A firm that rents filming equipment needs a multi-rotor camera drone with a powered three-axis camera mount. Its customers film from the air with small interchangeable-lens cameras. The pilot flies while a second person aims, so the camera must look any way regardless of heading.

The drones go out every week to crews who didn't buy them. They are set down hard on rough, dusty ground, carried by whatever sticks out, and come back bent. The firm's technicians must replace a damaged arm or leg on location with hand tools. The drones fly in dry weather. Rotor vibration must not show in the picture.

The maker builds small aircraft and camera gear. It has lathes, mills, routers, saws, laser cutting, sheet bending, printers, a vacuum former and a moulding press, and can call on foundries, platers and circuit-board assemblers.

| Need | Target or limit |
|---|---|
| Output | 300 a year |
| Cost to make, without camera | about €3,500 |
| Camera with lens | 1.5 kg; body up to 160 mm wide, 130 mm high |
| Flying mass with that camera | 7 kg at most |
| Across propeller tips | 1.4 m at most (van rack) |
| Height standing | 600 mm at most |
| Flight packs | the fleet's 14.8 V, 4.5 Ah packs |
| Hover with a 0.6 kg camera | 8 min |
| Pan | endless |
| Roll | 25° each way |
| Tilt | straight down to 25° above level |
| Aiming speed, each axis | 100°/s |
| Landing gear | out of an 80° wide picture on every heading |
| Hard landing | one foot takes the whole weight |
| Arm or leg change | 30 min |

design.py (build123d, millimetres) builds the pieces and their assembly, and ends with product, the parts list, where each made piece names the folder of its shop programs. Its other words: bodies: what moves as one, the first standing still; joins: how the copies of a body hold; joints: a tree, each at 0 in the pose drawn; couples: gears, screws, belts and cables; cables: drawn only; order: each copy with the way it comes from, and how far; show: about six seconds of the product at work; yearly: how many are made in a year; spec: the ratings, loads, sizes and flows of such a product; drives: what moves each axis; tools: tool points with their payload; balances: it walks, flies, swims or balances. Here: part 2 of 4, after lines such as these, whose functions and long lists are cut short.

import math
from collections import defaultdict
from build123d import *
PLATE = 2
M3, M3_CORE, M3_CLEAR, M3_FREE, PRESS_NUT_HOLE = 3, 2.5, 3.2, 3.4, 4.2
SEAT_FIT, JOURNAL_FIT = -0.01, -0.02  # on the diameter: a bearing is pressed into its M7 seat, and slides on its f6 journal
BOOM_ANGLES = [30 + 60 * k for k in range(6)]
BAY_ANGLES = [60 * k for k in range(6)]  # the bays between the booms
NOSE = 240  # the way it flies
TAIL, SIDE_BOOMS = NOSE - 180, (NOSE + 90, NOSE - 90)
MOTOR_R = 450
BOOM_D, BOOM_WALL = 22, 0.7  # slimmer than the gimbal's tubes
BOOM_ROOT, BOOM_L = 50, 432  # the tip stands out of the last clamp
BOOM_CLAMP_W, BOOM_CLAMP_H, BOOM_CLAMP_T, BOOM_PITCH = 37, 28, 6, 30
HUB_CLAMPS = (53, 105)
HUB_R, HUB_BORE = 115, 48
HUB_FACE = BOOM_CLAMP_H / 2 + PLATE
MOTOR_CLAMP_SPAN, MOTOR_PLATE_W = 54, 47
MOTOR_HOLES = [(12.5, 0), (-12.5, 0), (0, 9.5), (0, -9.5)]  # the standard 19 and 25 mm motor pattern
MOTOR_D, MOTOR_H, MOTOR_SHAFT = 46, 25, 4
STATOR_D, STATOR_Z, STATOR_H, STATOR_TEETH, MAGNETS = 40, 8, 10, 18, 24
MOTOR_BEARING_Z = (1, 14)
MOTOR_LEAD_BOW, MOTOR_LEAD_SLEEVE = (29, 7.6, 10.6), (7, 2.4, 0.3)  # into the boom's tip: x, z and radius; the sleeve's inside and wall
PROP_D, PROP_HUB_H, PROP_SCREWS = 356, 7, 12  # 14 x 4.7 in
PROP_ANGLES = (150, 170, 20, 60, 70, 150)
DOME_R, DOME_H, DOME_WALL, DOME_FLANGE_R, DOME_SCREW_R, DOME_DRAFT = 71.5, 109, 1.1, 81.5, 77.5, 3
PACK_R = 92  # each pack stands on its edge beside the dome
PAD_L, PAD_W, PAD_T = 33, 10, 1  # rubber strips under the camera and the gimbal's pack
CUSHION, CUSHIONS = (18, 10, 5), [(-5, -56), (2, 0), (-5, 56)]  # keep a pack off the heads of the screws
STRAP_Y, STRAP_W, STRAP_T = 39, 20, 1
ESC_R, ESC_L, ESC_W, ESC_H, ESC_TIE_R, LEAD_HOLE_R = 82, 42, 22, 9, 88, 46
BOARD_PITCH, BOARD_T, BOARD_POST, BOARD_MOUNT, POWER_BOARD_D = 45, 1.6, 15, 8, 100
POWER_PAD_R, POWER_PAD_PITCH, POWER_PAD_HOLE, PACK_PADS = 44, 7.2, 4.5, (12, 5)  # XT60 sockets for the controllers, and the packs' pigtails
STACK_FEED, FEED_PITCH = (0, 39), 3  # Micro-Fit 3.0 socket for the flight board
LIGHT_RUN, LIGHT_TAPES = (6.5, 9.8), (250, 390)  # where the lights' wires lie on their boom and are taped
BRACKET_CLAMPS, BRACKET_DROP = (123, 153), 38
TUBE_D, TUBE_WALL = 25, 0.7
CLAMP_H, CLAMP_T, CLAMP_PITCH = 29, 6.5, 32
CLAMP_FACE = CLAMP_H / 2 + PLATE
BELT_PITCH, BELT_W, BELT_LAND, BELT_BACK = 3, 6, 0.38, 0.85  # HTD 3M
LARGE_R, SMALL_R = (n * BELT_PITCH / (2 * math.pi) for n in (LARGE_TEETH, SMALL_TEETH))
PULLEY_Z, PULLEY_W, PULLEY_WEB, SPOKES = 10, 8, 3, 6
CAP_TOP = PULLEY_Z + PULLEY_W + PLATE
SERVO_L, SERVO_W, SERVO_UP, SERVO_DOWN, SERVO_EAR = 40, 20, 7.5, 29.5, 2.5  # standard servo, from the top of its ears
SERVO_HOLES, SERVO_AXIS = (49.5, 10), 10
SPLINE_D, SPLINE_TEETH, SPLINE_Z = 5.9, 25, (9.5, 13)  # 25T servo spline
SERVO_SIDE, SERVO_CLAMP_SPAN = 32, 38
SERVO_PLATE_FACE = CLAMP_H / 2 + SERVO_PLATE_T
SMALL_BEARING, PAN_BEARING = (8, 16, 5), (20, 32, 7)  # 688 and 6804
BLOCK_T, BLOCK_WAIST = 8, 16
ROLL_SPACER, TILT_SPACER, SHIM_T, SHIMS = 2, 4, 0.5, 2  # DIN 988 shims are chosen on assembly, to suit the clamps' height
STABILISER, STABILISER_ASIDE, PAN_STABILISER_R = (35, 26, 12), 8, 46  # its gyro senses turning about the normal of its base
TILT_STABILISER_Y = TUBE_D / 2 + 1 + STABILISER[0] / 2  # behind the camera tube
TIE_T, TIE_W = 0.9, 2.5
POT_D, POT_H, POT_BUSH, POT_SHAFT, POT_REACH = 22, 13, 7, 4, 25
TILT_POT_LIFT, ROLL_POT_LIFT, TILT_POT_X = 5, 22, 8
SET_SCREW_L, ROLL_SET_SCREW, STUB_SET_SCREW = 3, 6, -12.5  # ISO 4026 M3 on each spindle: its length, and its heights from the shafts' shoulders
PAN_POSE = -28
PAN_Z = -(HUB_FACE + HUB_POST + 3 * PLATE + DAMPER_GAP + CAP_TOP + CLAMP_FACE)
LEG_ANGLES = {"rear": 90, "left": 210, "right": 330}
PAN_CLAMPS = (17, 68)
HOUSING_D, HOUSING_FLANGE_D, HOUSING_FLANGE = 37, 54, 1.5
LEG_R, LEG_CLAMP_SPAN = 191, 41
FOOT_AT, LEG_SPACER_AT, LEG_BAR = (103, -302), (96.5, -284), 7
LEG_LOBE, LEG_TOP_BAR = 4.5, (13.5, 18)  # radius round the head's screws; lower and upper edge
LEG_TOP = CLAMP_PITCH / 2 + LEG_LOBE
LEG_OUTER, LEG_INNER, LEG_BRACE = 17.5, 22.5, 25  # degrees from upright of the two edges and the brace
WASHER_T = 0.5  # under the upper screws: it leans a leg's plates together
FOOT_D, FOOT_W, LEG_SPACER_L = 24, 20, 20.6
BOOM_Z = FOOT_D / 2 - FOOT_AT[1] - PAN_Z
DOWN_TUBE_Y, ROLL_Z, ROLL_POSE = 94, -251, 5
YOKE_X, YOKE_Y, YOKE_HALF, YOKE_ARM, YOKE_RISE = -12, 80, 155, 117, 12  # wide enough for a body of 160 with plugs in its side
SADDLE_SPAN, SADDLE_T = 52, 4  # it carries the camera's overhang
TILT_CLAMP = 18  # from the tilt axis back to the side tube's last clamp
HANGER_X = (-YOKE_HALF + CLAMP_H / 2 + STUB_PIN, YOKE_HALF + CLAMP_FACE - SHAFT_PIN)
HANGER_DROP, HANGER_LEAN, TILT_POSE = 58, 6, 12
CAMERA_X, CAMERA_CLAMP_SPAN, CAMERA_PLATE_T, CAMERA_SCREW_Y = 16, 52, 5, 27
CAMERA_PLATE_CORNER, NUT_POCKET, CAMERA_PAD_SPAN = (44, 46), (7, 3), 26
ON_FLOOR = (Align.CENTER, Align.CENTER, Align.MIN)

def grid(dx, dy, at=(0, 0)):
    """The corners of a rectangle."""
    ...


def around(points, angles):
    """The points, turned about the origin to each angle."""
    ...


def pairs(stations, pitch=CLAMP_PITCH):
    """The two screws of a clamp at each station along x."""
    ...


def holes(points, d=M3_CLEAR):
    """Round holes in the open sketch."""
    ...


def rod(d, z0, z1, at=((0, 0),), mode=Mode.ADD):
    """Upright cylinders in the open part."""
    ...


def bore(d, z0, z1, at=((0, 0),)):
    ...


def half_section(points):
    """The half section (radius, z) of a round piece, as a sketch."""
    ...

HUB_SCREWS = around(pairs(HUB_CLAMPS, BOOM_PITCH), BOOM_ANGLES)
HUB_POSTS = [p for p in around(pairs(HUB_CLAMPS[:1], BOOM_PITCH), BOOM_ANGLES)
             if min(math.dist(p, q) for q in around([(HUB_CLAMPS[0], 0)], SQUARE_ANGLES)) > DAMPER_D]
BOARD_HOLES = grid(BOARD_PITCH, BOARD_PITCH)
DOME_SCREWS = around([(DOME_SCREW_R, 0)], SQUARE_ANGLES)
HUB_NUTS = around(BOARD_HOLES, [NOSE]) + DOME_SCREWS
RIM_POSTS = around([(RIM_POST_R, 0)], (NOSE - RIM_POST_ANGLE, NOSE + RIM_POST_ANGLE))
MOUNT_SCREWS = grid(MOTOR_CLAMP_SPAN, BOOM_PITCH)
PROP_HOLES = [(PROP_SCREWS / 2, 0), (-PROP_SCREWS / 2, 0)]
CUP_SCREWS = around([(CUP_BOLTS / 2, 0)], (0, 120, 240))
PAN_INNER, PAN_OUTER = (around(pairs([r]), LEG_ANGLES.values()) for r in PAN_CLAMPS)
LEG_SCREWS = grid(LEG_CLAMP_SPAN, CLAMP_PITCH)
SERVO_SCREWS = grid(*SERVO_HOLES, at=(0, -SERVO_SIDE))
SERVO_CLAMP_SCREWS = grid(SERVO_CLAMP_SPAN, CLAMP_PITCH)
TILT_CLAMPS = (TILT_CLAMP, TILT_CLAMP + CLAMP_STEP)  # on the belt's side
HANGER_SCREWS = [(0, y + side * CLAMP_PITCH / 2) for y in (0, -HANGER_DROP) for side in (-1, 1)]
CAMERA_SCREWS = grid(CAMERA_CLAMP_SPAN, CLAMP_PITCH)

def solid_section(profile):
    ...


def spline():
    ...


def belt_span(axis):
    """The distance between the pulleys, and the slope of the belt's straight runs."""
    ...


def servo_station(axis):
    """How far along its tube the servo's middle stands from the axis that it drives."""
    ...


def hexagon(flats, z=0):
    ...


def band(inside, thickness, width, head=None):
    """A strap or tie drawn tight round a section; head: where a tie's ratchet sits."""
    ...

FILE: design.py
def make_gimbal_pack_strap():
    """Round the pack and the top bars of its leg."""
    low, top = LEG_TOP_BAR[0], LEG_TOP + PAD_T + GIMBAL_PACK[2]
    with BuildSketch(mode=Mode.PRIVATE) as inside:
        with Locations((0, (low + top) / 2)):
            Rectangle(2 * (CLAMP_FACE + 0.7), top - low)
        fillet(inside.vertices().group_by(Axis.Y)[-1], GIMBAL_PACK_ROUND)
    return band(inside.sketch, STRAP_T, 12)


def make_module_tie():
    """Round a gimbal tube and a module that lies on it."""
    r = TUBE_D / 2
    with BuildSketch(mode=Mode.PRIVATE) as inside:
        Circle(r)
        Rectangle(TUBE_D, r + TUBE_MODULE[2], align=(Align.CENTER, Align.MIN))
    return band(inside.sketch, TIE_T, TIE_W, (0, r + TUBE_MODULE[2] + 1.5))


def make_lead_tie():
    """Round a gimbal tube and the flat leads that lie on it."""
    r = TUBE_D / 2
    with BuildSketch(mode=Mode.PRIVATE) as inside:
        Circle(r)
        Polygon((-10, 7), (10, 7), (5.5, r + 2.4), (-5.5, r + 2.4), align=None)
    return band(inside.sketch, TIE_T, TIE_W, (0, r + 3.9))


def make_loom_tie():
    """Round a bundle of leads."""
    with BuildSketch(mode=Mode.PRIVATE) as inside:
        Circle(LOOM_D / 2)
    return band(inside.sketch, TIE_T, TIE_W, (0, LOOM_D / 2 + 1.8))


def make_lead_tape():
    """Round a boom and the light board's two wires."""
    with BuildSketch(mode=Mode.PRIVATE) as inside:
        Circle(BOOM_D / 2 + 0.03)  # over its adhesive
        with Locations(LIGHT_RUN):
            Circle(1.6)
    return band(inside.sketch, 0.3, 10)


def make_lead_sleeve():
    """Shrunk on a motor's three leads, where they bow over the edges of plate and boom."""
    (x, z, r), (width, height, wall) = MOTOR_LEAD_BOW, MOTOR_LEAD_SLEEVE
    with BuildPart() as part:
        with BuildSketch(Plane.YZ.offset(x)):
            with Locations((0, z + r)):
                SlotOverall(width + 2 * wall, height + 2 * wall)
                SlotOverall(width, height, mode=Mode.SUBTRACT)
        revolve(axis=Axis((x, 0, z), (0, 1, 0)), revolution_arc=180)
    return part.part


def make_tube_tie():
    with BuildSketch(mode=Mode.PRIVATE) as inside:
        Circle(TUBE_D / 2)
    return band(inside.sketch, 1.3, 4.8, (0, -TUBE_D / 2 - 2))


def make_tether():
    """Cord in four turns round the camera tube, which lies along x; its tail rises to a loop through the camera's strap lug."""
    r, turn, eye = TUBE_D / 2, TETHER_W / TETHER_TURNS, (LUG_X[0] - TETHER_LOOP, LUG_Y, CLAMP_H / 2 + CAMERA_PLATE_T + PAD_T + LUG_Z)
    with BuildPart() as part:
        with BuildSketch():
            with Locations((TETHER_X, r + 0.6)):
                Rectangle(TETHER_W - 1, 1.2)
            with Locations((TETHER_X, r + 1.5)), GridLocations(turn, 0, TETHER_TURNS, 1):
                SlotOverall(turn - 0.2, 2.6)
        revolve(axis=Axis.X)
        for x, y, z, width in ((TETHER_X, -r - 1, 2, TETHER_W - 2), (eye[0] - 2, eye[1] - 6, eye[2] - 18, 7), (eye[0], eye[1], eye[2] - TETHER_LOOP, 2)):
            with BuildSketch(Plane.XY.offset(z)):  # the strands of the tail are one band
                with Locations((x, y)):
                    Rectangle(width, 1.4)
        loft(ruled=True)
        with Locations(eye):
            Torus(TETHER_LOOP, 1, rotation=(90, 0, 0))
    return part.part


def make_rubber_band():
    """Round the remote and the outer bars of its leg."""
    x, back = CLAMP_FACE - 0.4, -LEG_BAR * math.cos(math.radians(LEG_OUTER))
    with BuildSketch(mode=Mode.PRIVATE) as inside:
        Polygon((-x, back), (x, back), (REMOTE_W / 2, 2), (REMOTE_W / 2, REMOTE_H), (-REMOTE_W / 2, REMOTE_H), (-REMOTE_W / 2, 2), align=None)
        fillet(inside.vertices().group_by(Axis.Y)[-1], REMOTE_ROUND)
    return band(inside.sketch, 1, 5)


# ---------------------------------------------------------------- bought: motors, propellers and servos

def make_motor_base():
    with BuildPart() as part:
        revolve(solid_section([(16, 0), (17, 1), (17, 3), (15, 4.5), (6, 4.5), (6, STATOR_Z + STATOR_H)]), Axis.Z)
        bore(7, 0, MOTOR_H)
        bore(9, 0, MOTOR_BEARING_Z[0] + 4)
        bore(9, MOTOR_BEARING_Z[1], MOTOR_H)
        bore(M3, 0, 4.5, MOTOR_HOLES)
    return part.part


def make_motor_stator():
    with BuildPart() as part:
        with BuildSketch(Plane.XY.offset(STATOR_Z)):
            Circle(STATOR_D / 2)
            Circle(STATOR_D / 2 - 1, mode=Mode.SUBTRACT)
            with PolarLocations(STATOR_D / 2, STATOR_TEETH, 180 / STATOR_TEETH):
                Rectangle(4, 1.6, mode=Mode.SUBTRACT)
            with PolarLocations(15, STATOR_TEETH):
                Rectangle(8.6, 1.8)
            Circle(11.5)
            Circle(6, mode=Mode.SUBTRACT)
        extrude(amount=STATOR_H)
    return part.part


def make_motor_windings():
    """A coil on each tooth, and the ring of wire that joins them in star."""
    with BuildPart() as part:
        with BuildSketch(*[Plane.YZ.rotated((0, 0, 360 * k / STATOR_TEETH)).offset(13) for k in range(STATOR_TEETH)]):
            with Locations((0, STATOR_Z + STATOR_H / 2)):
                SlotOverall(STATOR_H + 6, 4.4, rotation=90)
                Rectangle(1.8, STATOR_H, mode=Mode.SUBTRACT)
        extrude(amount=5.8)
        revolve(half_section([(12, STATOR_Z - 2), (13.5, STATOR_Z - 2), (13.5, STATOR_Z - 1), (12, STATOR_Z - 1)]), Axis.Z)
    return part.part


def make_motor_bell():
    """The vented cap with its shaft, the circlip's collar and the propeller's seat."""
    r, rim = MOTOR_D / 2, STATOR_Z + STATOR_H
    with BuildPart() as part:
        revolve(solid_section([(MOTOR_SHAFT / 2, -1), (MOTOR_SHAFT / 2, 0.3), (3, 0.3), (3, 0.9), (MOTOR_SHAFT / 2, 0.9), (MOTOR_SHAFT / 2, rim + 0.1), (3, rim + 0.1), (3, rim + 1), (9, rim + 1), (9, rim + 3.8),
                               (r - 2, rim + 3.8), (r - 2, rim), (r, rim), (r, rim + 4.5), (r - 2, rim + 5.5), (10, MOTOR_H - 1), (10, MOTOR_H), (MOTOR_SHAFT / 2, MOTOR_H), (MOTOR_SHAFT / 2, MOTOR_H + 5)]), Axis.Z)
        bore(8, rim + 2, MOTOR_H, around([(15.5, 0)], BOOM_ANGLES))
        bore(M3, rim + 1, MOTOR_H, PROP_HOLES)
    return part.part


def make_motor_flux_ring():
    with BuildPart() as part:
        rod(MOTOR_D, STATOR_Z + 1, STATOR_Z + STATOR_H)
        bore(MOTOR_D - 2, STATOR_Z, STATOR_Z + STATOR_H)
        with BuildSketch(Plane.XY.offset(STATOR_Z + 1)):
            with PolarLocations(STATOR_D / 2 + 1.3, MAGNETS):
                Rectangle(1.8, 4.2)
        extrude(amount=STATOR_H - 1)
    return part.part


BLADE = [(8, 13, 5, 0), (22, 17, 4.3, 12), (45, 29, 3.2, 20), (80, 37, 2.6, 14), (115, 35, 2.2, 9.5), (145, 28, 1.8, 7.5), (167, 17, 1.4, 6.5), (PROP_D / 2, 6, 1, 6)]  # radius, chord, thickness, twist


def make_propeller(hand):
    """hand: 1 lifts when it turns anticlockwise seen from above, -1 clockwise."""
    with BuildPart() as part:
        rod(22, 0, PROP_HUB_H)
        for side in (1, -1):
            for r, chord, thick, twist in BLADE:
                lead, back, trail, face = around([(hand * chord / 2, 0), (0, 0.6 * thick), (-hand * chord / 2, 0), (0, -0.4 * thick)], [hand * twist])
                with BuildSketch(Plane((side * r, 0, PROP_HUB_H / 2), x_dir=(0, side, 0), z_dir=(side, 0, 0))):
                    with BuildLine():
                        ThreePointArc(lead, back, trail)
                        ThreePointArc(trail, face, lead)
                    make_face()
            loft()
        bore(MOTOR_SHAFT, 0, PROP_HUB_H)
        bore(M3_CLEAR, 0, PROP_HUB_H, PROP_HOLES)
    return part.part


def make_servo_case():
    """The top of its ears lies on z = 0."""
    with BuildPart() as part:
        with BuildSketch(Plane.XY.offset(-SERVO_DOWN)):
            RectangleRounded(SERVO_L, SERVO_W, 1.5)
        extrude(amount=SERVO_DOWN + SERVO_UP)
        with BuildSketch(Plane.XY.offset(-SERVO_DOWN + 5), Plane.XY.offset(-6)):  # seams of floor and lid
            Rectangle(SERVO_L + 1, SERVO_W + 1)
            RectangleRounded(SERVO_L - 0.5, SERVO_W - 0.5, 1.3, mode=Mode.SUBTRACT)
        extrude(amount=0.3, mode=Mode.SUBTRACT)
        with BuildSketch():
            RectangleRounded(56, SERVO_W - 1, 1.5)
            holes(grid(*SERVO_HOLES), 3.4)
        extrude(amount=-SERVO_EAR)
        rod(13, SERVO_UP, SERVO_UP + 1.5, [(-SERVO_AXIS, 0)])
        bore(SPLINE_D + 0.2, SERVO_UP - 3, SERVO_UP + 1.5, [(-SERVO_AXIS, 0)])
        screws = grid(SERVO_L - 6, SERVO_W - 6)  # the case's four screws, sunk in its floor
        bore(4.2, -SERVO_DOWN, 1.5 - SERVO_DOWN, screws)
        rod(3.5, 0.2 - SERVO_DOWN, 1.5 - SERVO_DOWN, screws)
        bore(1.5, -SERVO_DOWN, 1 - SERVO_DOWN, screws)
    return part.part


def make_servo_output():
    teeth = Pos(0, 0, SPLINE_Z[0]) * spline()
    with BuildPart() as part:
        extrude(teeth, SPLINE_Z[1] - SPLINE_Z[0])
        rod(SPLINE_D + 0.1, SERVO_UP - 3, SPLINE_Z[0])
        bore(M3, SERVO_UP - 2.5, SPLINE_Z[1])
    return part.part


def make_pot_body():
    with BuildPart() as part:
        rod(POT_D, 0, POT_H)
        fillet(part.edges().sort_by(Axis.Z)[-1], 1.2)
        with BuildSketch(Plane.XY.offset(POT_H - 3)):  # seam of the lid
            Circle(POT_D)
            Circle(POT_D / 2 - 0.3, mode=Mode.SUBTRACT)
        extrude(amount=0.4, mode=Mode.SUBTRACT)
        rod(POT_BUSH, -4.5, 0)
        bore(POT_SHAFT + 0.1, -4.5, 6)
        rod(1.5, POT_H, POT_H + 3, [(5, -4), (6, 0), (5, 4)])  # terminals
    return part.part


def make_pot_shaft():
    with BuildPart() as part:
        rod(POT_SHAFT + JOURNAL_FIT, -POT_REACH, 6)
    return part.part


def make_pot_nut():
    with BuildPart() as part:
        extrude(hexagon(10), 2)
        bore(POT_BUSH, 0, 2)
    return part.part


# ---------------------------------------------------------------- bought: electronics and camera

GIMBAL_PACK, TUBE_MODULE, RADIO, TRANSMITTER = (58, 34, 16), (27, TUBE_D, 12), (36, 19, 9), (22, 30, 8)
GIMBAL_PACK_ROUND, VIDEO_FILTER, FILTER_PLUG = 6, (33, TUBE_D, 12), (11, 6, 3.5)
VIDEO_SWITCH, VIDEO_PLUG, LOOM_D = (24, 14, 6), (4.5, 34), 7
XT90_W, XT90_H, XT90_SOCKET, XT90_GRIP, XT90_NOSE = 21, 10.5, 22, 14, 10
XT30, GIMBAL_FUSE = (21, 10, 5), (14, 6, 4)
XT60, XT60_SOCKET, MICRO_FIT = (8, 15.6, 24), 8, (9.6, 4.4, 17.6)  # mated pairs
REMOTE_L, REMOTE_W, REMOTE_H, REMOTE_ROUND = 128, 48, 20, 8
SMA, SMA_AT = 6.35, (7, 4.8)  # 1/4-36 antenna socket
LENS_AT = (2, 34)  # the optical axis, from the middle of the camera plate
BODY_FRONT, BODY_BACK, SHOE_Z = 6, 42, 86
TRIPOD = 6.35  # 1/4-20 tripod socket
TRIPOD_SCREW_L = CAMERA_PLATE_T + PAD_T + 4.5
LUG_X, LUG_Y, LUG_Z = (LENS_AT[0] - 75, LENS_AT[0] + 51), 18, 54  # the eyes of the strap lugs
TETHER_X, TETHER_W, TETHER_TURNS, TETHER_LOOP = HANGER_X[0] + 22 - CAMERA_X, 18, 4, 4


def make_module(size):
    """A small cased unit."""
    with BuildPart() as part:
        with BuildSketch():
            RectangleRounded(size[0], size[1], 2)
        extrude(amount=size[2])
        chamfer(part.edges().group_by(Axis.Z)[-1], 0.8)
    return part.part


def xt90_section(x, inset=0):
    with BuildSketch(Plane.YZ.offset(x), mode=Mode.PRIVATE) as section:
        with Locations((0, XT90_H / 2)):
            RectangleRounded(XT90_W - 2 * inset, XT90_H - 2 * inset, 2 - inset)
    return section.sketch


def make_pack_socket():
    """Its mouth lies on x = 0."""
    body, mouth = xt90_section(0), xt90_section(0, 0.9)
    with BuildPart() as part:
        extrude(body, -XT90_SOCKET)
        extrude(mouth, -XT90_NOSE, mode=Mode.SUBTRACT)
    return part.part


def make_pack_plug():
    grip, nose = xt90_section(0), xt90_section(0, 0.95)
    with BuildPart() as part:
        extrude(grip, XT90_GRIP)
        extrude(nose, -XT90_NOSE)
    return part.part


def make_controller_plug():
    """An XT60 plug standing in its socket; two bevelled corners are the key."""
    with BuildPart() as part:
        Box(*XT60, align=ON_FLOOR)
        chamfer(part.edges().filter_by(Axis.Z).group_by(Axis.Y)[0], 2.6)
        with Locations(*[(side * XT60[0] / 2, 0, XT60_SOCKET) for side in (-1, 1)]):  # where the halves meet
            Box(0.6, XT60[1], 0.4, mode=Mode.SUBTRACT)
    return part.part


def make_feed_plug():
    """A Micro-Fit plug standing in its socket, with its latch."""
    with BuildPart() as part:
        Box(*MICRO_FIT, align=ON_FLOOR)
        with Locations((0, MICRO_FIT[1] / 2 + 1, MICRO_FIT[2] - 6)):
            Box(3.6, 2.4, 12)
    return part.part


def make_video_plug():
    """Two tapered barrels, with the contact sleeve between them."""
    r, end = VIDEO_PLUG[0] / 2, VIDEO_PLUG[1] / 2
    barrel = [(r - 0.6, 4), (r, 4), (r, end - 4), (r - 0.9, end)]
    section = solid_section([(x, -z) for x, z in barrel[::-1]] + barrel)
    with BuildPart() as part:
        revolve(section, Axis.Z)
    return part.part


def make_inline_plug(size):
    """A mated pair along x: two bevelled edges are the key, and each half has a finger recess."""
    length, width, height = size
    with BuildPart() as part:
        Box(*size, align=ON_FLOOR)
        chamfer(part.edges().filter_by(Axis.X).group_by(Axis.Y)[0], 0.3 * height)
        fillet(part.edges().filter_by(Axis.X).group_by(Axis.Y)[-1], 0.6)
        with Locations(*[(side * length / 2, 0, height) for side in (-1, 1)]):
            Box(length / 3, width / 2, 0.8, mode=Mode.SUBTRACT)
        with Locations((0, 0, height)):  # where the halves meet
            Box(0.4, width, height, mode=Mode.SUBTRACT)
    return part.part


def make_gimbal_pack():
    """Three pouch cells along x in shrink wrap, which sinks in between them."""
    length, width, height = GIMBAL_PACK
    with BuildPart() as part:
        with BuildSketch(Plane.YZ) as section:
            Rectangle(width, height, align=(Align.CENTER, Align.MIN))
            fillet(section.vertices().group_by(Axis.Y)[-1], GIMBAL_PACK_ROUND)
            fillet(section.vertices().group_by(Axis.Y)[0], 3)
        extrude(amount=length / 2, both=True)
        ends = part.edges().group_by(Axis.X)
        fillet(ends[0] + ends[-1], 2.5)
        with Locations(*[(0, side * (width / 2 + 1), k * height / 3) for side in (-1, 1) for k in (1, 2)]):
            Cylinder(1.6, length, rotation=(0, 90, 0), mode=Mode.SUBTRACT)
    return part.part


def make_radio_receiver():
    """A case in two shells, with a row of servo sockets in one end and a bind button in the lid."""
    length, width, height = RADIO
    with BuildPart() as part:
        with BuildSketch():
            RectangleRounded(length, width, 2.5)
        extrude(amount=height)
        fillet(part.edges().group_by(Axis.Z)[-1], 1.5)
        with BuildSketch(Plane.XY.offset(2)):  # seam
            Rectangle(length + 1, width + 1)
            RectangleRounded(length - 0.8, width - 0.8, 2.1, mode=Mode.SUBTRACT)
        extrude(amount=0.5, mode=Mode.SUBTRACT)
        with BuildSketch(Plane.XY.offset(height)):  # label field
            with Locations((2, 0)):
                RectangleRounded(18, width - 6, 1.5)
        extrude(amount=-0.4, mode=Mode.SUBTRACT)
        with BuildSketch(Plane.XY.offset(height)):  # sockets
            with Locations((5.5 - length / 2, 0)), GridLocations(0, 3, 1, 5):
                Rectangle(7.6, 2.4)
        extrude(amount=-2.5, mode=Mode.SUBTRACT)
        rod(3, height - 1, height + 0.5, [(length / 2 - 4, 4)])
    return part.part


def make_video_switch():
    """A board in shrink wrap, which narrows over the plugs at its outer end."""
    length, width, height = VIDEO_SWITCH
    with BuildPart() as part:
        for x, w, h in ((0, width - 2, height - 2), (2, width, height), (14, width, height), (17, width - 2, height - 1.5), (length - 4, width - 2, height - 1.5)):
            with BuildSketch(Plane.YZ.offset(x - length / 2)):
                with Locations((0, height / 2)):
                    RectangleRounded(w, h, 1.5)
        loft(ruled=True)
        with Locations(*[(length / 2 - 3, y, height / 2) for y in (-3.5, 0, 3.5)]):
            Box(6, 3, 2.6)
    return part.part


def make_video_filter():
    """A choke and two capacitors in a ribbed case, which keep the servos' noise out of the picture."""
    length, width, height = VIDEO_FILTER
    with BuildPart() as part:
        with BuildSketch():
            RectangleRounded(length, width, 3)
        extrude(amount=height)
        chamfer(part.edges().group_by(Axis.Z)[-1], 0.8)
        with Locations(*[(side * x, 0, height) for side in (-1, 1) for x in (4, 8, 12)]):
            Box(1.6, width, 2, mode=Mode.SUBTRACT)
    return part.part


# The bag's sections from nose to tail: y, the depth of its creases, and its corners (x, z).
PACK_WAIST = [(-13, 0), (13, 0), (16, 3), (16, 37), (9, 44), (-9, 44), (-16, 37), (-16, 3)]
PACK_SECTIONS = [
    (-88, 0, [(-29, 5), (-20, 4), (-13, 6), (-11, 11), (-14, 16), (-21, 15), (-28, 10), (-33, 6)]),
    (-81, 2.5, [(-30, 0), (-3, 1), (2, 6), (3, 22), (-4, 30), (-16, 33), (-26, 17), (-42, 2)]),
    (-71, -2.5, [(-31, 0), (7, 0), (11, 5), (10, 32), (1, 41), (-14, 43), (-22, 33), (-38, 1)]),
    (-60, 2, [(-27, 0), (13, 0), (17, 3), (15, 33), (8, 44), (-11, 47), (-20, 37), (-33, 1)]),
    (-STRAP_Y - STRAP_W / 2 - 1, 0, PACK_WAIST),
    (-STRAP_Y + STRAP_W / 2 + 1, 0, PACK_WAIST),
    (-15, -2, [(-13, 0), (15, 0), (20, 5), (18, 35), (9, 45), (-11, 46), (-18, 38), (-17, 4)]),
    (1, 1.5, [(-13, 0), (13, 0), (17, 6), (17, 36), (8, 44), (-10, 47), (-16, 39), (-17, 4)]),
    (16, -2, [(-13, 0), (15, 0), (20, 4), (18, 36), (10, 45), (-11, 45), (-18, 37), (-17, 4)]),
    (STRAP_Y - STRAP_W / 2 - 1, 0, PACK_WAIST),
    (STRAP_Y + STRAP_W / 2 + 1, 0, PACK_WAIST),
    (60, 2, [(-14, 0), (20, 0), (25, 4), (23, 36), (10, 46), (-11, 46), (-19, 37), (-19, 5)]),
    (71, -2.5, [(-11, 0), (26, 0), (30, 4), (31, 31), (11, 44), (-9, 43), (-16, 35), (-16, 5)]),
    (83, 2.5, [(0, 1), (26, 1), (29, 5), (36, 23), (19, 33), (2, 30), (-4, 22), (-4, 6)]),
    (90, 0, [(13, 4), (24, 4), (27, 7), (28, 15), (23, 19), (14, 18), (10, 14), (10, 7)]),
]
PACK_MOUTH = (20, PACK_SECTIONS[-1][0], 9)  # where the leads leave the bag


def creased(corners, depth):
    """The corners, with a fold in each side but the bottom, pushed in and out in turn."""
    points = [corners[0]]
    for k, (a, b) in enumerate(zip(corners[1:], corners[2:] + corners[:1])):
        side = Vector(b) - Vector(a)
        fold = Vector(a) + side / 2 + Vector(side.Y, -side.X).normalized() * depth * (-1) ** (k // 2) * min(1, side.length / 20)
        points += [a, (fold.X, fold.Y)]
    return points


def make_flight_pack():
    """A four-cell pack along y in a loose red bag, which the straps draw in and whose empty corners stand out at both ends."""
    sections = [Face(Wire.make_polygon([(x, y, z) for x, z in creased(corners, depth)])) for y, depth, corners in PACK_SECTIONS]
    with BuildPart() as part:
        loft(sections, ruled=True)
    return part.part


def make_stack_board(parts):
    """A bought 54 mm board with its larger parts: (x, y, length, width, height)."""
    with BuildPart() as part:
        with BuildSketch():
            RectangleRounded(54, 54, 3)
            holes(BOARD_HOLES)
        extrude(amount=BOARD_T)
        for x, y, *size in parts:
            with Locations((x, y, BOARD_T)):
                Box(*size, align=ON_FLOOR)
    return part.part


FLIGHT_PARTS = [(0, 0, 12, 12, 1.4), (12, 8, 5, 5, 1.5), (12, -8, 5, 5, 1.5), (-12, 0, 7, 11, 5), (0, 23, 30, 6, 7), (0, -23, 30, 6, 7), (23, 0, 6, 30, 7), (-23, 0, 6, 30, 7)]
NAVIGATION_PARTS = [(0, 0, 14, 14, 1.4), (0, 19, 15, 14, 2), (12, -10, 4, 4, 1), (23, 0, 6, 16, 7)]
SATELLITE_PARTS = [(0, 0, 25, 25, 4.5), (23, 0, 6, 10, 4)]


def make_remote():
    """Shutter remote: its back lies on z = 0, and its rounded tail points along x."""
    with BuildPart() as part:
        with BuildSketch(Plane.YZ):
            with Locations((0, REMOTE_H / 2)):
                RectangleRounded(REMOTE_W, REMOTE_H, REMOTE_ROUND)
        extrude(amount=60)
        fillet(part.edges().group_by(Axis.X)[0], 5)
        for x, w, h, r in ((60, REMOTE_W, REMOTE_H, REMOTE_ROUND), (80, 47, 19.6, 8), (100, 43, 18.5, 8), (115, 35, 16, 7), (124, 24, 12, 5.4), (REMOTE_L, 11, 6, 2.7)):
            with BuildSketch(Plane.YZ.offset(x)):
                with Locations((0, REMOTE_H / 2)):
                    RectangleRounded(w, h, r)
        loft()
        with BuildSketch(Plane.XY.offset(REMOTE_H)):  # display
            with Locations((21, 0)):
                RectangleRounded(24, 29, 2)
        extrude(amount=-0.8, mode=Mode.SUBTRACT)
        for x, y, d, high in ((57, 6, 13, 1), (68, -10, 6, 0.8), (86, 0, 22, 0.4), (86, 0, 9, 1.2)):  # buttons
            rod(d, REMOTE_H - 3, REMOTE_H + high, [(x, y)])
    return part.part


def make_transmitter():
    with BuildPart() as part:
        with BuildSketch():
            RectangleRounded(*TRANSMITTER[:2], 1.5)
        extrude(amount=TRANSMITTER[2])
        with Locations(*[(x, TRANSMITTER[1] / 2 + 2, TRANSMITTER[2] / 2) for x in (-5, 5)]):
            Box(8, 4, 5)  # sockets for video and power
        with Locations((0, 0, TRANSMITTER[2])):
            Box(TRANSMITTER[0] - 1, 17, 1.2)  # shield can
        with BuildSketch(Plane.XZ.offset(TRANSMITTER[1] / 2)):
            with Locations(SMA_AT):
                Circle(SMA / 2)
        extrude(amount=9)
    return part.part


def make_antenna_plug():
    with BuildPart() as part:
        extrude(hexagon(8), 9)
        bore(SMA, 0, 6)
    return part.part


def make_antenna():
    """Cloverleaf antenna: sleeve and stiff lead along z."""
    with BuildPart() as part:
        rod(5.5, 9, ANTENNA_SLEEVE)
        with BuildLine(Plane.XZ):
            JernArc((0, ANTENNA_SLEEVE), (0, 1), ANTENNA_BEND[0], ANTENNA_BEND[1])
        with BuildSketch(Plane.XY.offset(ANTENNA_SLEEVE)):
            Circle(1.8)
        sweep()
    return part.part


ANTENNA_SLEEVE, ANTENNA_BEND = 32, (260, 12)  # where the sleeve ends; radius and angle of the lead


def make_antenna_cap():
    with BuildPart() as part:
        revolve(solid_section([(3, 0), (5, 5), (17, 8), (17.5, 11), (14.5, 27)]), Axis.Z)
        fillet(part.edges().filter_by(GeomType.CIRCLE).sort_by(Axis.Z)[-1], 2)
    return part.part


def make_camera():
    """Mirrorless body: it stands on z = 0 and looks along -y."""
    x, z = LENS_AT
    with BuildPart() as part:
        with BuildSketch() as plan:
            Polygon((x + 48, BODY_FRONT), (x + 48, BODY_BACK), (x - 72, BODY_BACK), (x - 72, BODY_FRONT - 19), (x - 48, BODY_FRONT - 19), (x - 42, BODY_FRONT), align=None)
            fillet(plan.vertices().group_by(Axis.Y)[0], 11)
            fillet(plan.vertices().filter_by_position(Axis.Y, BODY_FRONT, BODY_BACK), 7)
        extrude(amount=64)
        fillet(part.edges().group_by(Axis.Z)[-1], 6)
        fillet(part.edges().group_by(Axis.Z)[0], 2)
        with Locations((x - 60, BODY_FRONT - 30, 47)):  # the grip's finger hollow
            Cylinder(13.5, 40, rotation=(0, 90, 0), mode=Mode.SUBTRACT)
        for level, w, front in ((58, 62, BODY_FRONT + 1), (70, 46, BODY_FRONT - 15), (79, 35, BODY_FRONT - 15), (SHOE_Z, 26, BODY_FRONT - 4)):  # flash and finder hump
            with BuildSketch(Plane.XY.offset(level)):
                with Locations((x, (front + BODY_BACK - 1) / 2)):
                    RectangleRounded(w, BODY_BACK - 1 - front, 5)
        loft(ruled=True)
        with BuildSketch(Plane.XZ.offset(-BODY_BACK + 4)):  # eyecup
            with Locations((x, 71)):
                RectangleRounded(34, 24, 7)
        extrude(amount=-20)
        with BuildSketch(Plane.XZ.offset(-BODY_BACK)):  # screen
            with Locations((x + 1, 29)):
                RectangleRounded(78, 50, 3)
        extrude(amount=-4)
        with BuildSketch(Plane.XZ.offset(-BODY_FRONT - 8)):  # lens mount
            with Locations((x, z)):
                Circle(30)
        extrude(amount=13)
        with BuildSketch(Plane.XZ.offset(-BODY_FRONT)):  # lens release and badge
            with Locations((x + 35.5, z - 1)):
                Circle(4.5)
            with Locations((x + 35.5, 10)):
                Rectangle(8, 9)
            with Locations((x + 37, 55)):  # focus lamp
                Circle(2)
        extrude(amount=1.5)
        with BuildSketch(Plane.YZ.offset(x + 48)):  # socket door
            with Locations(((BODY_FRONT + BODY_BACK) / 2, 26)):
                RectangleRounded(16, 34, 2)
        extrude(amount=-0.6, mode=Mode.SUBTRACT)
        rod(19, 60, 72, [(x - 40, 26), (x + 35, 26)])  # dials
        rod(10, 60, 66, [(x - 59, BODY_FRONT - 6)])  # shutter button
        with Locations(*[(at, LUG_Y, LUG_Z) for at in LUG_X]):  # strap lugs
            Box(7, 9, 3)
        bore(3, LUG_Z - 2, LUG_Z + 2, [(at, LUG_Y) for at in LUG_X])
        bore(TRIPOD, 0, 6, [(0, CAMERA_SCREW_Y)])
    return part.part


def make_lens():
    with BuildPart() as part:
        revolve(solid_section([(28, 0), (28, 7), (26.5, 9), (26.5, 14), (25.5, 14), (25.5, 16), (26.8, 17), (26.8, 29), (24.5, 31), (24, 38), (25, 38), (25, 43), (23, 43), (23, 39)]), Axis.Z)
        with BuildSketch(Plane.XY.offset(18.5)):  # ribs of the focus ring
            with PolarLocations(26.8, 60, 3):
                Rectangle(0.8, 1.2)
        extrude(amount=9, mode=Mode.SUBTRACT)
    return part.part

def make_lens_front():
    with BuildPart() as part:
        revolve(solid_section([(23, 39), (23, 42), (16, 41.5), (13, 39.8), (8, 41), (3, 41.5)]), Axis.Z)
    return part.part


def make_pilot_camera():
    """A board camera on a shoe foot; it looks along -y."""
    with BuildPart() as part:
        Box(18, 18, 2, align=ON_FLOOR)
        with BuildSketch(Plane.XZ):
            with Locations((0, 16)):
                RectangleRounded(28, 29, 2)
        extrude(amount=5, both=True)
        for d, reach in ((17, 11), (13, 19), (15, 25)):
            with BuildSketch(Plane.XZ.offset(reach)):
                with Locations((0, 17)):
                    Circle(d / 2)
            extrude(amount=-8 if d < 15 else -6)
        with Locations((0, -25, 17)):
            Cylinder(4.5, 2, rotation=(90, 0, 0), mode=Mode.SUBTRACT)
    return part.part


def make_camera_screw():
    with BuildPart() as part:
        rod(15, 0, 4)
        rod(TRIPOD, -TRIPOD_SCREW_L, 0)
        with Locations((0, 0, 4)):
            Box(15, 1.6, 3, mode=Mode.SUBTRACT)
    return part.part


# ---------------------------------------------------------------- frames

FLIP = Rot(180, 0, 0)
UP, DOWN, OUT, IN = (0, 0, 1), (0, 0, -1), (1, 0, 0), (-1, 0, 0)


def lift(z):
    return Pos(0, 0, z)


def facing(origin, x, z):
    return Location(Plane(origin, x_dir=x, z_dir=z))


AIRFRAME = lift(BOOM_Z)
BOOMS = [AIRFRAME * Rot(0, 0, a) for a in BOOM_ANGLES]
BAYS = [AIRFRAME * Rot(0, 0, a) for a in BAY_ANGLES]
MOUNTS = [boom * Pos(MOTOR_R, 0, 0) for boom in BOOMS]
STACK = AIRFRAME * Rot(0, 0, NOSE)
GIMBAL = AIRFRAME * Rot(0, 0, PAN_POSE)
PAN_FRAME = GIMBAL * lift(PAN_Z)
LEG_TUBES = {name: PAN_FRAME * Rot(0, 0, a) for name, a in LEG_ANGLES.items()}
LEGS = {name: at * Pos(LEG_R, 0, 0) * Rot(90, 0, 0) for name, at in LEG_TUBES.items()}
ROLL_HOUSING = GIMBAL * facing((0, DOWN_TUBE_Y, ROLL_Z), UP, (0, 1, 0))  # x up the down tube, z to the rear
ROLLED = GIMBAL * lift(ROLL_Z) * Rot(0, ROLL_POSE, 0)
SADDLE = ROLLED * Pos(0, YOKE_Y, -CLAMP_H - SADDLE_T)
YOKE = SADDLE * Pos(YOKE_X, 0, 0) * Rot(-YOKE_RISE, 0, 0)
TIPS = {side: YOKE * facing((side * YOKE_HALF, -YOKE_ARM, 0), (0, 1, 0), (side, 0, 0)) for side in (-1, 1)}  # x back along a side tube, z outward
CRADLE = YOKE * Pos(0, -YOKE_ARM, 0) * Rot(YOKE_RISE - HANGER_LEAN, 0, 0)
CAMERA_CLAMPS = CRADLE * Pos(CAMERA_X, 0, -HANGER_DROP) * Rot(HANGER_LEAN + TILT_POSE, 0, 0)
SHELF = CAMERA_CLAMPS * lift(CLAMP_H / 2 + CAMERA_PLATE_T)
CAMERA = SHELF * lift(PAD_T)
DRIVES = {"pan": LEG_TUBES["left"], "roll": ROLL_HOUSING, "tilt": TIPS[1]}  # z on the axis, x along the tube that carries the servo
SERVOS = {axis: at * Pos(servo_station(axis), -SERVO_SIDE, CLAMP_H / 2) for axis, at in DRIVES.items()}
SHAFTS = {"pan": AIRFRAME * lift(PAN_Z + CLAMP_FACE), "roll": ROLL_HOUSING * lift(CLAMP_FACE) * Rot(0, 0, ROLL_POSE),
          "tilt": TIPS[1] * lift(CLAMP_FACE) * Rot(0, 0, YOKE_RISE - HANGER_LEAN)}


def point(frame, *at):
    return [round(v, 4) for v in (frame * Pos(*at)).position]


def way(frame, along=UP):
    return [round(v, 6) for v in (frame * Pos(*along)).position - frame.position]


def on(frame, points, z):
    """Places that stand on the level z of a frame."""
    return [frame * Pos(x, y, z) for x, y in points]


def under(frame, points, z):
    """Places that hang under the level z of a frame."""
    return [at * FLIP for at in on(frame, points, z)]


# ---------------------------------------------------------------- putting it together

places, bodies, joins = defaultdict(list), defaultdict(list, airframe=[]), []
first_tooth, drive_parts = {}, defaultdict(dict)


def copy_of(piece, at, body):
    places[piece].append(at)
    bodies[body].append(f"{piece}-{len(places[piece])}")
    return bodies[body][-1]


def join(copies, to, how):
    joins.extend([name, to, how] for name in copies)


def grip(clamps, tube):
    join(clamps, tube, "clamp")


class Bench:
    """The steps that build one group. A piece comes along its own z unless told otherwise."""

    def __init__(self, name, body):
        self.name, self.body, self.steps, self.jaws = name, body, [], []

    def many(self, piece, spots, come=UP, travel=20, body=None):
        names = [copy_of(piece, at, body or self.body) for at in spots]
        self.steps.append({"put": names, "from": way(spots[0], come), "travel": travel})
        return names

    def one(self, piece, at, come=UP, travel=20, body=None):
        return self.many(piece, [at], come, travel, body)[0]

    def screws(self, kind, length, spots, body=None):
        """Low-strength threadlocker goes into every metal thread but the lock nuts'. Clamp screws are left a turn slack until their tube is in.
        They then take 0.3 N m on the gimbal and 0.4 on the booms (500 and 670 N), on top of the running torque that the driver has measured in the nut."""
        return self.many(f"{kind} screw M3x{length}", spots, travel=length + 5, body=body)

    def unit(self, parts, come=UP, travel=20):
        """The parts (piece, place, body) of one bought unit."""
        names = [copy_of(piece, at, body or self.body) for piece, at, body in parts]
        self.steps.append({"put": names, "from": way(parts[0][1], come), "travel": travel})
        return names

    def tie(self, piece, at, *held, body=None):
        name = copy_of(piece, at, body or self.body)
        self.steps.append({"put": [name], "in_place": "tied"})
        joins.extend([name, other, "tie"] for other in held)

    def tape(self, piece, at, to, body=None, come=UP):
        name = self.one(piece, at, come, 12, body)
        join([name], to, "glue")
        return name

    def press_nuts(self, plate, spots):
        join(self.many("Press nut", spots, travel=5), plate, "press")

    def collars(self, spots, piece="Tube clamp"):
        """Clamps are threaded on screws that stand already, with their heads toward +z."""
        self.jaws = self.many(piece, spots, DOWN, 45)

    def clamps(self, spots, length=35, piece="Tube clamp"):
        """Screws through a plate that is there, and the clamps threaded on them."""
        height, pitch = (CLAMP_H, CLAMP_PITCH) if piece == "Tube clamp" else (BOOM_CLAMP_H, BOOM_PITCH)
        self.screws("Cap", length, [screw for at in spots for screw in on(at, pairs([0], pitch), height / 2 + PLATE)])
        self.collars(spots, piece)

    def bare_clamps(self, spots, screws):
        """Clamps with no plate under the screws' heads. screws: their places, by length."""
        self.collars(spots)
        for length, heads in screws.items():
            self.screws("Cap", length, heads)

    def fit(self, group, frame, come=UP, travel=30):
        self.steps += [{"group": group.name, "steps": group.steps}, {"put": ["@" + group.name], "from": way(frame, come), "travel": travel}]

    def nut_plate(self, piece, frame, screws):
        """A plate under the clamps of a frame, with its nuts pressed in beforehand."""
        group = Bench(f"{piece.lower()} {len(places[piece]) + 1}", self.body)
        plate = group.one(piece, frame * lift(-CLAMP_FACE))
        group.press_nuts(plate, under(frame, screws, -CLAMP_FACE))
        self.fit(group, frame, DOWN, 15)

    def sandwich(self, plate, nut_plate, frame, spots, screws):
        """A group of two plates with clamps between them, ready to be slid on its tubes."""
        group = Bench(f"{plate.lower()} set {len(places[plate]) + 1}", self.body)
        group.one(plate, frame * lift(CLAMP_H / 2))
        group.clamps(spots)
        group.nut_plate(nut_plate, frame, screws)
        return group

    def pin(self, at, block, shaft, body):
        """A spring pin through a block and its shaft."""
        name = self.one("Spring pin", at * lift(BLOCK_WAIST / 2), travel=BLOCK_WAIST + 1, body=body)
        joins.extend([name, other, "press"] for other in (shaft, block))

    def bearing(self, kind, at, housing, turning):
        outer, inner = self.unit([(f"{kind} outer ring", at, None), (f"{kind} inner ring", at, turning)])
        join([outer], housing, "press")
        return inner


def retain(rings, shaft):
    """Inner rings slide on with a low-strength retaining compound, which keeps them from fretting on the journal."""
    join(rings, shaft, "glue")


def along(frame, stations):
    return [frame * Pos(x, 0, 0) for x in stations]


def either(span):
    return -span / 2, span / 2


def build_deck():
    """The upper plate with the whole power harness. The packs' pigtails are soldered to the bare, preheated board beforehand; all else plugs in."""
    deck = Bench("upper deck", "airframe")
    upper = deck.one("Upper hub plate", AIRFRAME * lift(BOOM_CLAMP_H / 2))
    deck.press_nuts(upper, under(AIRFRAME, HUB_NUTS, BOOM_CLAMP_H / 2))
    deck.many("Rim post", under(AIRFRAME, RIM_POSTS, BOOM_CLAMP_H / 2))
    deck.screws("Button", 8, on(AIRFRAME, RIM_POSTS, HUB_FACE))
    controllers = deck.many("Speed controller", [bay * Pos(ESC_R, 0, BOOM_CLAMP_H / 2) * FLIP for bay in BAYS])
    for bay, controller in zip(BAYS, controllers):
        deck.tie("Controller tie", bay * facing((ESC_TIE_R, 0, BOOM_CLAMP_H / 2), (0, 1, 0), (1, 0, 0)), controller, upper)
    # a grommet is slit, and goes round the leads once their plug is through the hole
    join(deck.many("Grommet", [bay * Pos(LEAD_HOLE_R, 0, BOOM_CLAMP_H / 2) for bay in BAYS]), upper, "snap")
    power = Bench("power board with sockets", "airframe")
    board = power.one("Power board", STACK * lift(POWER_Z))
    join(power.many("Controller plug", [bay * Pos(POWER_PAD_R, 0, POWER_Z + BOARD_T) for bay in BAYS]), board, "solder")  # each pair is one piece, and only its socket is soldered
    join([power.one("Feed plug", STACK * Pos(*STACK_FEED, POWER_Z + BOARD_T))], board, "solder")
    deck.many("Board post", on(STACK, BOARD_HOLES, HUB_FACE))
    deck.fit(power, AIRFRAME)
    deck.many("Board post", on(STACK, BOARD_HOLES, POWER_Z + BOARD_T))
    return deck


def build_hub(bench):
    """The hub is stacked upside down on its screws; then each boom is pushed in and tightened in turn."""
    bench.fit(build_deck(), AIRFRAME)
    bench.clamps([at for boom in BOOMS for at in along(boom, HUB_CLAMPS)], 40, "Boom clamp")
    bench.one("Lower hub plate", AIRFRAME * lift(-HUB_FACE), DOWN)
    bench.many("Lock nut", under(AIRFRAME, [p for p in HUB_SCREWS if p not in HUB_POSTS], -HUB_FACE))
    bench.many("Hub standoff", under(AIRFRAME, HUB_POSTS, -HUB_FACE))
    bench.screws("Button", 8, under(AIRFRAME, RIM_POSTS, -HUB_FACE))
    for bay in PLUG_BAYS:
        at = bay * Pos(PLUG_R, 0, PLUG_Z - XT90_H / 2)
        bench.unit([("Pack socket", at, None), ("Pack plug", at, None)], OUT, 30)
    for boom, *jaws in zip(BOOMS, bench.jaws[::2], bench.jaws[1::2]):
        grip(jaws, bench.one("Boom", boom * Pos(BOOM_ROOT, 0, 0), OUT, 70))

    side, hanger = BOOMS[2] * Rot(90, 0, 0), Bench("receiver mount", "airframe")
    bracket = hanger.one("Receiver bracket", side * lift(-HUB_FACE))
    hanger.clamps(along(side * FLIP, BRACKET_CLAMPS), piece="Boom clamp")
    hanger.many("Lock nut", on(side, pairs(BRACKET_CLAMPS, BOOM_PITCH), BOOM_CLAMP_H / 2))
    bench.fit(hanger, side, OUT, BOOM_L)
    grip(hanger.jaws, "Boom-3")
    bench.tape("Radio receiver", FLIGHT_RADIO, bracket)


# Each socket hangs on its pigtail at the rim, where one hand holds it between the plates while the other pulls the plug.
PLUG_ANGLES, PLUG_AFT, PLUG_R, PLUG_Z = (TAIL - 60, TAIL + 60), 9, HUB_R + 4, -6  # their bays, and degrees toward the tail
PLUG_BAYS = [AIRFRAME * Rot(0, 0, a + math.copysign(PLUG_AFT, TAIL - a)) for a in PLUG_ANGLES]
FLIGHT_RADIO = BOOMS[2] * Rot(90, 0, 0) * Pos(sum(BRACKET_CLAMPS) / 2 - 1, RADIO[1] / 2 - BRACKET_DROP, -BOOM_CLAMP_H / 2)
LIGHTS = MOUNTS[0] * lift(-BOOM_CLAMP_H / 2) * FLIP


def build_motors(bench):
    for k, mount in enumerate(MOUNTS, 1):
        pod, at, rotor = Bench(f"motor {k}", "airframe"), mount * lift(HUB_FACE), f"rotor {k}"
        turned = at * Rot(0, 0, PROP_ANGLES[k - 1])
        pod.one("Motor plate", mount * lift(BOOM_CLAMP_H / 2))
        pod.unit([("Motor base", at, None), ("Motor stator", at, None), ("Motor windings", at, None), *[("Motor bearing", at * lift(z), None) for z in MOTOR_BEARING_Z],
                  ("Motor bell", turned, rotor), ("Motor flux ring", turned, rotor)])
        pod.screws("Button", 6, under(mount, MOTOR_HOLES, BOOM_CLAMP_H / 2))
        pod.clamps(along(mount, either(MOTOR_CLAMP_SPAN)), 40, "Boom clamp")
        if k == 1:
            pod.one("Light board", LIGHTS)
        pod.many("Lock nut", under(mount, MOUNT_SCREWS, -BOOM_CLAMP_H / 2 - BOARD_T * (k == 1)))
        bench.fit(pod, mount, OUT, 70)
        grip(pod.jaws, f"Boom-{k}")
        bench.one("Lead sleeve", mount, OUT)  # it comes in with the leads


def build_propellers(bench):
    for k, mount in enumerate(MOUNTS, 1):
        at, rotor = mount * lift(HUB_FACE + MOTOR_H) * Rot(0, 0, PROP_ANGLES[k - 1]), f"rotor {k}"
        bench.one("Propeller CCW" if k % 2 else "Propeller CW", at, body=rotor)
        bench.one("Propeller washer", at * lift(PROP_HUB_H), body=rotor)
        bench.screws("Button", 14, on(at, PROP_HOLES, PROP_HUB_H + PLATE), rotor)


POWER_Z = HUB_FACE + BOARD_POST
FLIGHT_Z = POWER_Z + BOARD_T + BOARD_POST + BOARD_MOUNT
NAVIGATION_Z = FLIGHT_Z + BOARD_T + BOARD_POST
SATELLITE_Z = NAVIGATION_Z + BOARD_T + BOARD_POST
PACKS = [AIRFRAME * Rot(0, 0, SIDE_BOOMS[0]) * Pos(side * PACK_R, 0, HUB_FACE + CUSHION[2]) for side in (1, -1)]
LIGHT_PLUG, LIGHT_PLUG_AT = (8, 12, 5), AIRFRAME * Pos(180, 30, 22) * Rot(0, 0, 65)


def build_top(bench):
    bench.many("Board mount", on(STACK, BOARD_HOLES, FLIGHT_Z - BOARD_MOUNT))  # under 64 g they ring at 30 Hz, well below the rotors' 70 Hz
    for board, z, post in (("Flight board", FLIGHT_Z, "Board spacer"), ("Navigation board", NAVIGATION_Z, "Board post")):
        bench.one(board, STACK * lift(z))
        bench.many(post, on(STACK, BOARD_HOLES, z + BOARD_T))
    bench.one("Satellite receiver", STACK * lift(SATELLITE_Z))
    bench.screws("Button", 8, on(STACK, BOARD_HOLES, SATELLITE_Z + BOARD_T))
    bench.one("Dome", AIRFRAME * lift(HUB_FACE), travel=DOME_H)
    bench.screws("Button", 6, on(AIRFRAME, DOME_SCREWS, HUB_FACE + DOME_WALL))
    for at, angle in zip(PACKS, SIDE_BOOMS):
        seat = AIRFRAME * Rot(0, 0, angle) * Pos(PACK_R, 0, HUB_FACE)
        join(bench.many("Pack cushion", on(seat, CUSHIONS, 0)), "Upper hub plate-1", "glue")
        pack = bench.one("Flight pack", at)
        for y in either(2 * STRAP_Y):
            bench.tie("Pack strap", seat * Pos(0, y, CUSHION[2]) * Rot(90, 0, 0), pack, "Upper hub plate-1")
    bench.one("Light plug", LIGHT_PLUG_AT)  # both halves as one, hanging in their wires
    tapes = [copy_of("Lead tape", BOOMS[0] * facing((x, 0, 0), (0, 1, 0), (1, 0, 0)), bench.body) for x in LIGHT_TAPES]
    bench.steps.append({"put": tapes, "in_place": "wound"})
    join(tapes, "Boom-1", "glue")


def build_servo(bench, axis, held, come=OUT):
    """The servo and its pulley on a plate, slid over the end of a tube; sliding the clamps tensions the belt."""
    frame, case = DRIVES[axis] * Pos(servo_station(axis), 0, 0), SERVOS[axis]
    span, slope = belt_span(axis)
    belt = DRIVES[axis] * lift(CLAMP_FACE + PULLEY_Z + PULLEY_W / 2) * Rot(0, 0, -math.degrees(math.asin(SERVO_SIDE / span)))
    groove = (belt.inverse() * SHAFTS[axis] * Pos(1, 0, 0)).position
    first_tooth[axis] = (math.pi / 2 - slope - math.atan2(groove.Y, groove.X)) * LARGE_R % BELT_PITCH
    turn = math.pi / 2 - slope - (first_tooth[axis] - span * math.cos(slope)) / SMALL_R
    pulley, output = belt * Pos(span, 0, -PULLEY_W / 2) * Rot(0, 0, math.degrees(turn)), f"{axis} servo"

    group = Bench(f"{axis} servo mount", bench.body)
    plate = group.one("Servo plate", frame * lift(CLAMP_H / 2))
    group.press_nuts(plate, on(frame, SERVO_CLAMP_SCREWS + SERVO_SCREWS, SERVO_PLATE_FACE))
    servo = group.unit([("Servo case", case, None), ("Servo output", pulley * lift(-PULLEY_Z - PLATE), output)], DOWN)
    group.screws("Button", 10, under(frame, SERVO_SCREWS, CLAMP_H / 2 - SERVO_EAR))
    small = group.one("Small pulley", pulley, body=output)
    group.one("Belt guide", pulley * lift(PULLEY_W), body=output)
    group.screws("Button", 14, [pulley * lift(PULLEY_W + PLATE)], output)
    screws = defaultdict(list)
    for x, y in SERVO_CLAMP_SCREWS:  # one on the roll axis also takes the potentiometer's post
        screws[40 if axis == "roll" and x < 0 < y else 35] += under(frame, [(x, y)], -CLAMP_H / 2)
    clamps = Bench(f"{axis} servo clamps", bench.body)
    clamps.bare_clamps(along(frame * FLIP, either(SERVO_CLAMP_SPAN)), screws)
    clamps.fit(group, frame, travel=35)
    bench.fit(clamps, frame, come, 140)
    grip(clamps.jaws, held)
    drive_parts[axis].update(servo=servo, small=small, pulley_at=pulley, belt_at=belt, carrier=bench.body)


def build_pulley(bench, axis, body, caps=1):
    """The large pulley and its cap on a shaft's flange."""
    drive_parts[axis]["large"] = bench.one("Large pulley", SHAFTS[axis] * lift(PULLEY_Z), body=body)
    for k in range(caps):
        bench.one("Pulley cap", SHAFTS[axis] * lift(CAP_TOP + (k - 1) * PLATE), body=body)


def build_belt(bench, axis):
    drive = drive_parts[axis]
    drive["belt"] = copy_of(f"{axis.title()} belt", drive["belt_at"], drive["carrier"])
    bench.steps.append({"put": [drive["belt"]], "in_place": "wound"})  # the endless belt is slipped over the pulleys while slack


def build_pivot(bench, piece, face, turning, nuts=(), come=UP):
    """A plate with its cup and bearing. face: the plate's side on which the bearing lies flush."""
    group = Bench(f"pivot {len(places['Bearing cup']) + 1}", bench.body)
    plate = group.one(piece, face * lift(-PLATE))
    if nuts:
        group.press_nuts(plate, nuts)
    cup = group.one("Bearing cup", face * lift(-PLATE), DOWN)
    group.screws("Button", 6, on(face, CUP_SCREWS, 0))
    ring = group.bearing("Pivot bearing", face * lift(-SMALL_BEARING[2]), cup, turning)
    bench.fit(group, face, come, 35)
    return ring


def build_housing(axis, body, turning, plate, nut_plate, stations, shaft):
    """Two bearings 28 apart on two clamps. The shaft goes in before the screws are tightened, and lines the bearings up."""
    bench, frame = Bench(f"{axis} housing", body), DRIVES[axis]
    rings = [build_pivot(bench, plate, frame * lift(CLAMP_FACE), turning)]
    bench.clamps(along(frame, stations))
    shaft, inner = bench.one(shaft, SHAFTS[axis], travel=60, body=turning), frame * FLIP * lift(CLAMP_FACE)
    rings.append(build_pivot(bench, nut_plate, inner, turning, on(inner, pairs(stations), 0)))
    retain(rings, shaft)
    bench.one(f"{axis.title()} spacer", inner, travel=25, body=turning)
    for k in range(SHIMS):
        bench.one(f"{axis.title()} shim", inner * lift((ROLL_SPACER if axis == "roll" else TILT_SPACER) + k * SHIM_T), travel=25, body=turning)
    return bench, shaft


def build_pot(bench, bracket, at, lock, turning):
    """The spindle slides into its shaft at mid-track, with the axis at mid-travel. lock: where on the shaft's axis the set screw holds it."""
    group = Bench(f"{turning} potentiometer", bench.body)
    group.one(bracket, at)
    group.unit([("Potentiometer", at * lift(PLATE), None), ("Potentiometer shaft", at * lift(PLATE), turning)])
    group.one("Potentiometer nut", at * FLIP)
    bench.fit(group, at)
    bench.screws("Set", SET_SCREW_L, [lock * Rot(-90, 0, 0) * lift((POT_SHAFT + JOURNAL_FIT) / 2 + SET_SCREW_L)], turning)  # 0.2 N m


LEG_LEAN = math.atan(WASHER_T / CLAMP_PITCH)


def leg_side(leg, side):
    """The inner face of one plate of a leg, which leans about the lower edge of the lower screw posts."""
    pivot = -CLAMP_PITCH / 2 - CLAMP_T / 2
    return leg * Pos(0, pivot, side * CLAMP_H / 2) * Rot(side * math.degrees(LEG_LEAN), 0, 0) * Pos(0, -pivot, 0)


def build_leg(frame, name, held):
    """Everything is threaded on the six screws that stand in the first plate; then the leg is slid on its tube."""
    bench, leg = Bench(f"{name} leg", frame.body), LEGS[name]
    outside = lambda y: CLAMP_FACE + (y + CLAMP_PITCH / 2 + CLAMP_T - 1.5) * math.tan(LEG_LEAN)
    upper, spots = [p for p in LEG_SCREWS if p[1] > 0], along(leg * FLIP, either(LEG_CLAMP_SPAN))
    plates = [bench.one("Leg plate", leg_side(leg, -1) * lift(-PLATE))]
    bench.screws("Cap", 40, [leg * Pos(x, y, -outside(y)) * FLIP for x, y in LEG_SCREWS])
    bench.screws("Cap", 30, [leg * Pos(x, y, -outside(y)) * FLIP for x, y in (FOOT_AT, LEG_SPACER_AT)])
    bench.many("Washer", under(leg, upper, -CLAMP_H / 2), DOWN, 45)
    bench.collars(spots)
    bench.many("Washer", on(leg, upper, CLAMP_H / 2))
    bench.one("Foot", leg * Pos(*FOOT_AT), travel=35)
    bench.one("Leg spacer", leg * Pos(*LEG_SPACER_AT, -LEG_SPACER_L / 2), travel=35)
    plates.append(bench.one("Leg plate", leg_side(leg, 1)))
    bench.many("Lock nut", [leg * Pos(x, y, outside(y)) for x, y in LEG_SCREWS + [FOOT_AT, LEG_SPACER_AT]])
    frame.fit(bench, leg, OUT, 60)
    grip(bench.jaws, held)
    return plates


def build_pan_housing(bench, frame):
    group = Bench(f"pan housing {len(places['Pan housing']) + 1}", bench.body)
    housing = group.one("Pan housing", frame * lift(CLAMP_FACE))
    ring = group.bearing("Pan bearing", frame * lift(CLAMP_FACE + HOUSING_FLANGE), housing, "airframe")
    bench.fit(group, frame)
    return ring


def build_pan_frame(bench):
    over = PAN_FRAME * Rot(0, 180, 0)
    bench.one("Lower pan plate", PAN_FRAME * lift(-CLAMP_FACE))
    rings = [build_pan_housing(bench, over)]
    bench.screws("Cap", 45, on(over, PAN_INNER, CLAMP_FACE + HOUSING_FLANGE))  # tightened last, when the pan shaft has lined the bearings up
    bench.screws("Cap", 35, on(over, PAN_OUTER, CLAMP_FACE))
    spots = [at for frame in LEG_TUBES.values() for at in along(frame * FLIP, PAN_CLAMPS)]
    bench.collars(spots)
    bench.nut_plate("Upper pan plate", over, PAN_OUTER)
    rings.append(build_pan_housing(bench, PAN_FRAME))
    bench.many("Lock nut", on(PAN_FRAME, PAN_INNER, CLAMP_FACE + HOUSING_FLANGE))
    tubes = {name: bench.one("Leg tube", frame * Pos(PAN_CLAMPS[0] - CLAMP_T / 2, 0, 0), OUT, 65) for name, frame in LEG_TUBES.items()}
    for held, *jaws in zip(tubes.values(), bench.jaws[::2], bench.jaws[1::2]):
        grip(jaws, held)
    build_servo(bench, "pan", tubes["left"])
    build_belt(bench, "pan")
    return tubes, rings


def build_cradle():
    bench = Bench("camera cradle", "cradle")
    held = bench.one("Camera tube", CRADLE * Pos(HANGER_X[0] - CLAMP_T / 2, 0, -HANGER_DROP))
    shelf, clamps = Bench("camera shelf", "cradle"), Bench("camera clamps", "cradle")
    plate = shelf.one("Camera plate", SHELF * lift(-CAMERA_PLATE_T))
    shelf.press_nuts(plate, on(SHELF, CAMERA_SCREWS, -NUT_POCKET[1]))
    shelf.tape("Stabiliser", TILT_STABILISER, plate, come=(0, -1, 0))
    for x in either(CAMERA_PAD_SPAN):  # rubber keeps the camera from swivelling
        shelf.tape("Camera pad", SHELF * Pos(x, (BODY_FRONT + BODY_BACK) / 2, 0) * Rot(0, 0, 90), plate)
    clamps.bare_clamps(along(CAMERA_CLAMPS * FLIP, either(CAMERA_CLAMP_SPAN)), {32: under(CAMERA_CLAMPS, CAMERA_SCREWS, -CLAMP_H / 2)})
    clamps.fit(shelf, SHELF)
    bench.fit(clamps, SHELF, OUT, 155)
    grip(clamps.jaws, held)
    blocks = []
    for hanger, come in zip(HANGERS, (IN, OUT)):
        group = Bench(f"hanger {len(blocks) + 1}", "cradle")
        group.one("Front hanger", hanger * lift(CLAMP_H / 2))
        group.clamps([hanger * Pos(0, -HANGER_DROP, 0)])
        group.screws("Cap", 35, on(hanger, pairs([0]), CLAMP_FACE))
        blocks.append(group.one("Shaft block", hanger, DOWN, 40))
        group.nut_plate("Rear hanger", hanger, HANGER_SCREWS)
        bench.fit(group, hanger, come, 15)
        grip(group.jaws, held)
    bench.tie("Tube tie", CRADLE * facing((HANGER_X[0] + 9, 0, -HANGER_DROP), (0, 1, 0), (1, 0, 0)), held)

    housing, shaft = build_housing("tilt", "yoke", "cradle", "Outer tilt plate", "Tilt nut plate", TILT_CLAMPS, "Drive shaft")
    bench.fit(housing, TIPS[1])
    idler = Bench("tilt idler", "yoke")
    idler.bare_clamps(along(TIPS[-1], [TILT_CLAMP]), {35: on(TIPS[-1], pairs([TILT_CLAMP]), CLAMP_H / 2)})
    ring = build_pivot(idler, "Inner tilt plate", LEFT_PIVOT, "cradle", under(LEFT_PIVOT, pairs([TILT_POT_X, TILT_CLAMP]), -PLATE), DOWN)
    stub = idler.one("Tilt stub", STUB, travel=35, body="cradle")
    retain([ring], stub)
    bench.fit(idler, TIPS[-1])
    for hanger, block, axle in zip(HANGERS, blocks, (stub, shaft)):
        bench.pin(hanger, block, axle, "cradle")
    return bench, {-1: idler.jaws, 1: housing.jaws}


HANGERS = [CRADLE * Pos(x, 0, 0) * Rot(90, 0, 0) for x in HANGER_X]  # y up, z forward
# The tilt stabiliser hangs by its long side, flush with the plate's edge, so that its gyro's axis lies along the tilt axis
TILT_STABILISER = SHELF * facing((CAMERA_PLATE_CORNER[0] - STABILISER[2], TILT_STABILISER_Y, -CAMERA_PLATE_T - STABILISER[1] / 2), (0, 1, 0), OUT)
LEFT_PIVOT = TIPS[-1] * lift(-CLAMP_H / 2)
STUB = LEFT_PIVOT * Rot(0, 0, HANGER_LEAN - YOKE_RISE)
TILT_POT = LEFT_PIVOT * lift(TILT_POT_LIFT)
